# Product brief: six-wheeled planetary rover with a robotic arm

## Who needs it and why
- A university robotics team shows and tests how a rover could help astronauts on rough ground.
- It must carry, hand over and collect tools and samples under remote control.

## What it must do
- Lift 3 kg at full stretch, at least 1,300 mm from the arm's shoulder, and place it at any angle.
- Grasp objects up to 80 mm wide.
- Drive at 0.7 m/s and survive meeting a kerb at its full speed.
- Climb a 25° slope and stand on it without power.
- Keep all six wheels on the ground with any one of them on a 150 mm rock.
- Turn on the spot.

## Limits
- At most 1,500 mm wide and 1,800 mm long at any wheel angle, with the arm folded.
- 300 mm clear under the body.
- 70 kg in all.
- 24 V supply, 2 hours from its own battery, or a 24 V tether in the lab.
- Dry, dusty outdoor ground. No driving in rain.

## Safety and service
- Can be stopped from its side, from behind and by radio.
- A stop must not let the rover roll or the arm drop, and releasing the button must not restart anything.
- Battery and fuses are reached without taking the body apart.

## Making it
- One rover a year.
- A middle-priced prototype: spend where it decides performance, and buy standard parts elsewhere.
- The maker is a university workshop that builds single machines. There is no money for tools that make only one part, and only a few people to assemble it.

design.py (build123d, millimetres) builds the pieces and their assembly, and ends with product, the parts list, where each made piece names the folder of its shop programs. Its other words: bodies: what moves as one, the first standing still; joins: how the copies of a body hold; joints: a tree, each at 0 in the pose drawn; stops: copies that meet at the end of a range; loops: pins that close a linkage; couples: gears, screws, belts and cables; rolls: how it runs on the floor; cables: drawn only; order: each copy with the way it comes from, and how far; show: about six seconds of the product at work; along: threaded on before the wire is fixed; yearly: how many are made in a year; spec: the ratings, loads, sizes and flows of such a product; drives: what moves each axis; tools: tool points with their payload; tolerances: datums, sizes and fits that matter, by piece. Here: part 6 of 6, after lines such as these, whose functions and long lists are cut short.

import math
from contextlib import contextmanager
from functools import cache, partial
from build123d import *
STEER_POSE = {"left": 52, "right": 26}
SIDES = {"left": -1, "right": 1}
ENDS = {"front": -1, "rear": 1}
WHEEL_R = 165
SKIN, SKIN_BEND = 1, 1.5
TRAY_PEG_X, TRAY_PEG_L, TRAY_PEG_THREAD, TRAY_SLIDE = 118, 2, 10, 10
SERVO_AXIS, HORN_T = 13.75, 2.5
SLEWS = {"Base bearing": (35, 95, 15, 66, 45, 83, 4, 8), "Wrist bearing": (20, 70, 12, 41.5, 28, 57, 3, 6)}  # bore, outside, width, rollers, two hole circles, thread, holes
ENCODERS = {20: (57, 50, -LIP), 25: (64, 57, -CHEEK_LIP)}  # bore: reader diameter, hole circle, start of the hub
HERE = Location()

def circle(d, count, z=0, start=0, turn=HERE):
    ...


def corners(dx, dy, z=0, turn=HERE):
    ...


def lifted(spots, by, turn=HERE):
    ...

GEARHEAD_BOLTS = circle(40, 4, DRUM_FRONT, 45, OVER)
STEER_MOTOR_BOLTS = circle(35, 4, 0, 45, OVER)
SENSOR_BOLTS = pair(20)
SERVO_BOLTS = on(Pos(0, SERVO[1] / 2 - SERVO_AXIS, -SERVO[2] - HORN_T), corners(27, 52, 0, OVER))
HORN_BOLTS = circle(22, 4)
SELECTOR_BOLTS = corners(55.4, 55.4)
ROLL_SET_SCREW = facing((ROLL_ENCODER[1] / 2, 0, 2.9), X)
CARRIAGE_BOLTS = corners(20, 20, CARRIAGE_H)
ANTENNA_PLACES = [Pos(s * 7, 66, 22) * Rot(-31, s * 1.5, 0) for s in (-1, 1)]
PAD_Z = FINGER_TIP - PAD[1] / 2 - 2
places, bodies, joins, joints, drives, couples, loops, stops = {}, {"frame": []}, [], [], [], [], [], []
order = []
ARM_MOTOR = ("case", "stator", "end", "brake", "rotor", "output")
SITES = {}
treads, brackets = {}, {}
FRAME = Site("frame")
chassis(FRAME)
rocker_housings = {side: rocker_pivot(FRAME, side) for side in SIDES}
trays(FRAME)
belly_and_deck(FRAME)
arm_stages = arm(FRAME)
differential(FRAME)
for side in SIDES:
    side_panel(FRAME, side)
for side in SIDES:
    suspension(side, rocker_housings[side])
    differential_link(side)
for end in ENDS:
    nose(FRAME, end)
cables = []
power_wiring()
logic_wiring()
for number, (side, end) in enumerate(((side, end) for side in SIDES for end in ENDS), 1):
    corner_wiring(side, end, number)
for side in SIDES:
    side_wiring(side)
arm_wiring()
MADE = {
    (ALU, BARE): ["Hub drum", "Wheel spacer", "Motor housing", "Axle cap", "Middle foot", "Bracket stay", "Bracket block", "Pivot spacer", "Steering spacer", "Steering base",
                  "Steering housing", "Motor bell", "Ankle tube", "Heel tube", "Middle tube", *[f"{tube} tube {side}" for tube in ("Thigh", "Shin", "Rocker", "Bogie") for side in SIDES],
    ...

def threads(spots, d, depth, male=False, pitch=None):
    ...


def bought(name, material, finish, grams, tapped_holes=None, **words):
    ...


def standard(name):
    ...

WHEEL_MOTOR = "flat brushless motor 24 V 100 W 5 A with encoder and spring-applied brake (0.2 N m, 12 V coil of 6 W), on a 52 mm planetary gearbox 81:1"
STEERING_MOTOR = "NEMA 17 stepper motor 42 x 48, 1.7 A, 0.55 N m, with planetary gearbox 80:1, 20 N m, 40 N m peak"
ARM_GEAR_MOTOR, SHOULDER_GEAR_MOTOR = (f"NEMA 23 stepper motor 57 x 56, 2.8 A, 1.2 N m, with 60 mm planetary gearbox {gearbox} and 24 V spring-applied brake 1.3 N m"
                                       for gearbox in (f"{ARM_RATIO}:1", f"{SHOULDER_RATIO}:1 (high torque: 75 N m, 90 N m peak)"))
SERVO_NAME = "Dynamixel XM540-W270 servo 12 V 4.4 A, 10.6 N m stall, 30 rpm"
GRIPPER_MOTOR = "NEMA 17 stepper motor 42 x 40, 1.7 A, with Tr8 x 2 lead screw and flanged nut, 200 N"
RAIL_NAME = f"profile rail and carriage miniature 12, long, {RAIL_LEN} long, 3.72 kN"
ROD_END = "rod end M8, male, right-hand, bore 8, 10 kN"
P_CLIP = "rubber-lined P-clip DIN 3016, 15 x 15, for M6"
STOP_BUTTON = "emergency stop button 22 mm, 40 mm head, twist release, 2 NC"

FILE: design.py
BOUGHT = {
    "Wheel motor case": bought(WHEEL_MOTOR, "steel", "steel", 800, threads(GEARHEAD_BOLTS, 5, 10)),
    "Wheel motor brake": bought(WHEEL_MOTOR, "steel", "black paint", 60),
    "Wheel motor output": bought(WHEEL_MOTOR, "steel", "steel", 170),
    "Wheel motor rotor": bought(WHEEL_MOTOR, "steel", "zinc steel", 160),
    "Steering motor case": bought(STEERING_MOTOR, "steel", "steel", 380, threads(STEER_MOTOR_BOLTS, 4, 9)),
    "Steering motor stator": bought(STEERING_MOTOR, "laminated steel", "black paint", 200),
    "Steering motor rotor": bought(STEERING_MOTOR, "steel", "steel", 100),
    "Steering motor output": bought(STEERING_MOTOR, "steel", "steel", 70),
    **{f"{look} {part}": bought(unit, "steel", finish, grams)
       for look, unit, metal in (("Arm motor", ARM_GEAR_MOTOR, "aluminium"), ("Shoulder motor", SHOULDER_GEAR_MOTOR, "aluminium"), ("Elbow motor", ARM_GEAR_MOTOR, "brass"))
       for part, finish, grams in zip(ARM_MOTOR, (metal, "#4a443c paint", metal, "black paint", "steel", "steel"), (780, 320, 80, 170, 260, 260))},

    "Servo case": bought(SERVO_NAME, "aluminium", "black paint", 155, threads(SERVO_BOLTS, 2.5, 6)),
    "Servo horn": bought(SERVO_NAME, "aluminium", "aluminium", 10, threads(HORN_BOLTS, 2.5, HORN_T)),
    "Gripper motor case": bought(GRIPPER_MOTOR, "laminated steel", "black paint", 274, threads(corners(31, 31), 3, 4.5)),
    "Gripper motor screw": bought(GRIPPER_MOTOR, "stainless steel 304", "steel", 35, threads([Pos(0, 0, 100)], 8, 97, True, 2)),
    "Lead screw nut": bought(GRIPPER_MOTOR, "brass", "brass", 14, threads([Pos(0, 0, 10)], 8, 15, False, 2)),
    "Rail": bought(RAIL_NAME, "bearing steel", "ground steel", 115),
    "Carriage": bought(RAIL_NAME, "bearing steel", "ground steel", 54, threads(CARRIAGE_BOLTS, 3, 3.5)),
    "Shoulder screw 5x2": bought("shoulder screw 5 x 2, M4 x 10", "steel", "steel", 2.8, threads([HERE], 4, TRAY_PEG_THREAD, True)),
    "Shoulder screw 5x10": bought("shoulder screw 5 x 10, M4", "steel", "steel", 4, threads([HERE], 4, 6, True)),
    "Shoulder screw 6x60": bought("shoulder screw ISO 7379 6 x 60, M5", "steel", "steel", 16, threads([HERE], 5, 9.5, True)),
    "Needle bearing": bought("drawn cup needle bearing HK0808, 8 x 12 x 8, 2.7 kN", "bearing steel", "ground steel", 2.7),
    "Pinion pin": bought("hardened dowel pin with M5 pulling thread ISO 8735 8 x 20", "bearing steel", "ground steel", 6.3),
    "Roll encoder reader": bought("absolute magnetic encoder reader for a 26 mm ring, 3.3 V, analogue 0 to 3.3 V", "pa6", "dark green plastic", 6),
    "Roll encoder ring": bought("magnet ring on a steel hub, 20 x 26, tapped for a set screw", "stainless steel", "steel", 6, threads([ROLL_SET_SCREW], 2.5, 3)),
    **{f"Pitch encoder {part}": bought("absolute magnetic encoder with its magnet, 3.3 V, analogue 0 to 3.3 V", material, finish, grams)
       for part, material, finish, grams in (("reader", "pa6", "black plastic", 5), ("magnet", "steel", "nickel", 0.5))},
    "Rod end body": bought(ROD_END, "zinc steel", "zinc steel", 21.7, threads([Pos(0, 0, -17)], 8, 25, True)),
    "Rod end ball": bought(ROD_END, "bearing steel", "chrome", 10.3),
    **{f"Bearing {size} {ring} ring": {"bought": f"BEARING {size}", "grams": grams} for size, weights in (("6004", (47, 22)), ("6005", (53, 27))) for ring, grams in zip(("outer", "inner"), weights)},
    **{f"Bearing F6800 {ring} ring": bought("flanged ball bearing F6800, 10 x 19 x 5, flange 21, sealed", "bearing steel", "ground steel", grams) for ring, grams in (("outer", 4.2), ("inner", 1.9))},
    "Shim": bought("shim ring 37 x 47 x 1, steel, DIN 988", "steel", "steel", 5.2),
    "Rivet nut M4": bought("blind rivet nut M4, reduced head, sheet 0.5-3, steel", "zinc steel", "zinc steel", 1.1, threads([Pos(0, 0, -5.5)], 4, 4.5)),
    "Leg tie": bought("cable tie 3.6 x 200, nylon, 180 N", "pa66", "black plastic", 1, flexible=True),
    "Connector tie": bought("cable tie 3.6 x 200, nylon, 180 N", "pa66", "black plastic", 1, flexible=True),
    "Bracket tie": bought("cable tie 3.6 x 300, nylon, 180 N", "pa66", "black plastic", 1.4, flexible=True),
    "Motor connector": bought("in-line motor connector, keyed, 11 poles: 3 of 20 A and 8 of 2 A, IP65", "pvc", "black plastic", 12),
    "P-clip band": bought(P_CLIP, "zinc steel", "zinc steel", 11.2),
    "P-clip liner": bought(P_CLIP, "rubber", "black rubber", 2.1, flexible=True),
    "Arm tie": bought("cable tie 3.6 x 300, nylon, 180 N", "pa66", "white plastic", 1.4, flexible=True),
    **{f"Bearing 6812 {ring} ring": bought("thin section bearing 60 x 78 x 10, radial, sealed, 11.4 kN", "bearing steel", "ground steel", grams) for ring, grams in (("outer", 58), ("inner", 45))},
    **{f"{name} {ring} ring": bought(f"bolted crossed roller bearing {size[0]} x {size[1]} x {size[2]}, static {load} kN", "bearing steel", "ground steel", grams,
                                     ring == "inner" and threads(circle(size[4], size[7], size[2]), size[6], size[2]))
       for (name, size), load, weights in zip(SLEWS.items(), (22.3, 8.35), ((371, 249), (205, 85))) for ring, grams in zip(("outer", "inner"), weights)},
    **{f"Encoder {bore} {part}": bought(f"absolute magnetic encoder ring and reader, bore {bore}, 5 V, SPI at LVTTL levels", material, finish, grams)
       for bore in ENCODERS for part, material, finish, grams in (("reader", "pa6", "dark green plastic", 14), ("ring", "stainless steel", "steel", 30))},
    "Shaft nut M20": bought("bearing lock nut KM4, M20 x 1", "steel", "steel", 19, threads([Pos(0, 0, 6)], 20, 6, False, 1)),
    "Shaft nut M25": bought("bearing lock nut KM5, M25 x 1.5", "steel", "steel", 25, threads([Pos(0, 0, 7)], 25, 7, False, 1.5)),
    "Circlip": bought("shaft circlip DIN 471 60 x 2, groove 57 x 2.15", "spring steel", "blackened spring steel", 13, flexible=True),
    "Grommet": bought("slit rubber grommet for a 20 mm hole, 20 x 15, 1 mm panel", "rubber", "black rubber", 2, flexible=True),
    "Stop button body": bought(STOP_BUTTON, "pa6", "black plastic", 14, threads([HERE], 22, 13, True, 1.5)),
    "Stop button head": bought(STOP_BUTTON, "pa6", "red plastic", 14),
    "Stop button contacts": bought(STOP_BUTTON, "pa6", "grey plastic", 28),
    "Panel nut M22": bought("panel nut M22 x 1.5", "pa6", "grey plastic", 4, threads([Pos(0, 0, -SKIN)], 22, 6, False, 1.5)),
    "Tether socket": bought("circular panel socket with cap, 3 contacts, 60 V 40 A, IP67", "zinc", "black paint", 45, threads([HERE], 22, 20, True, 1.5)),
    "Supply selector": bought("battery selector switch 1-off-2, break before make, 32 V 200 A", "pa6", "red plastic", 190, threads(lifted(SELECTOR_BOLTS, -SKIN), 4, 12)),
    "Fan": bought("fan 80 x 80 x 25, 12 V 2 W, 65 m3/h", "pbt", "black plastic", 75),
    "Fan filter": bought("mesh dust filter for an 80 mm fan, 1.5 thick", "pvc", "black plastic", 6),
    "Battery": bought("lithium-ion battery 7S8P 25.2 V 24 Ah 60 A, with protection board, thermistor and a charge port of its own", "steel", "green plastic", 2900),
    "Main computer": bought("Jetson AGX Xavier computer 12 V 30 W with heat sink and fan", "aluminium", "black paint", 660),
    "USB hub": bought("USB 3 hub 5 V", "abs", "black plastic", 35),
    "Network switch": bought("Ethernet switch 12 V 2 W, with power over Ethernet", "steel", "dark grey paint", 110),
    "Inertial unit": bought("inertial measurement unit 5 V", "aluminium", "orange paint", 20),
    "Converter 12 V": bought("DC/DC converter 24 V to 12 V, 20 A", "aluminium", "aluminium", 170),
    "Converter 5 V": bought("DC/DC converter 24 V to 5 V, 10 A", "aluminium", "aluminium", 150),
    "Contactor": bought("contactor 100 A, 24 V 4 W coil with diode, two auxiliary contacts", "pa6", "black plastic", 190),
    "Fuse box": bought("fuse box with three separate fuses: 60 A, 30 A, 5 A", "pa6", "red plastic", 75),
    "Dump resistor": bought("shunt regulator with its dump resistor for a 24 V rail: opens at 31 V, 5 A, 25 W for good", "aluminium", "aluminium", 60),
    "Arm driver": bought("stepper driver 24 V 5.6 A, with brake output", "aluminium", "black paint", 130),
    "Steering driver": bought("stepper driver 24 V 2 A", "aluminium", "black paint", 35),
    "Wheel controller": bought("VESC brushless motor controller 24 V 50 A, CAN", "aluminium", "blue paint", 80),
    "Range sensor": bought("time-of-flight range sensor 5 V", "abs", "black plastic", 4, threads(SENSOR_BOLTS, 3, 6)),
    "Gripper sensor": bought("time-of-flight range sensor 3.3 V, cased", "abs", "black plastic", 8),
    "Light ring": bought("RGB LED ring 5 V 1 W", "FR4", "white plastic", 4),
    "Force sensor": bought("force-sensing resistor 14 mm, 100 N", "pet", "black plastic", 0.3),
    "Radio": bought("wireless bridge 5 GHz 12 V 5 W", "abs", "white plastic", 55, threads(lifted(ANTENNA_PLACES, 15), 6.35, 7, True, 0.706)),
    "Antenna": bought("rod antenna 5 GHz, RP-SMA", "abs", "white plastic", 16, threads([Pos(0, 0, 16)], 6.35, 8, False, 0.706)),
}
pieces = {name: {"folder": name.lower().replace(" ", "_"), "material": material, "finish": finish} for (material, finish), names in MADE.items() for name in names}
pieces |= BOUGHT | {name: standard(name) for name in places if name not in BOUGHT and standard(name)}

# The dowels are tight in every piece, so their holes are reamed through the pieces while these are screwed together.
REAMED_TOGETHER = [["Pivot plate", "Rocker housing"], ["Turret", "Shoulder cheek"], ["Upper arm", "Shoulder plug"], ["Forearm", "Elbow plug"],
                   *[[hub, inner] for hub in ("Arm hub", "Shouldered arm hub") for inner in ("Upper arm", "Shoulder plug", "Forearm", "Elbow plug")]]

straight = {f"{end} {side} steering": -e * STEER_POSE[side] for end, e in ENDS.items() for side in SIDES}
reach = {"J1": -11, "J2": 92, "J3": -72, "J4": 0, "J5": 25, "J6": 85}
product = {
    "name": "Six-wheel planetary rover with arm",
    "yearly": 1,
    "pieces": pieces,
    "bodies": bodies,
    "joins": joins,
    "joints": joints,
    "stops": stops,
    "loops": loops,
    "couples": couples,
    "drives": drives,
    "tools": [{"on": "Gripper frame-1", "at": SITES["J6"].point(0, 0, PAD_Z), "payload_kg": 3}],
    "rolls": {"along": [0, -1, 0], "wheels": [[name, tread] for name, tread in treads.items() if name.startswith("middle")]},
    "tolerances": {"together": REAMED_TOGETHER},
    "cables": cables,
    "order": order,
    "show": [
        {"move": straight, "seconds": 1},
        {"move": {"roll": round(math.pi * WHEEL_R, 1)} | {name: 180 for name in treads if not name.startswith("middle")}, "seconds": 1.5},
        {"move": reach | {"grip": 26}, "seconds": 2},
        {"move": reach | {"grip": -10}, "seconds": 0.6},
        {"move": {"J1": 70, "J2": 30, "J3": -40, "J4": 60, "J5": -20, "J6": 0, "grip": -10}, "seconds": 1.8},
    ],
    # No mass is published.
    "spec": {"grams": 70000, "volts": 24, "run_hours": 2},
}
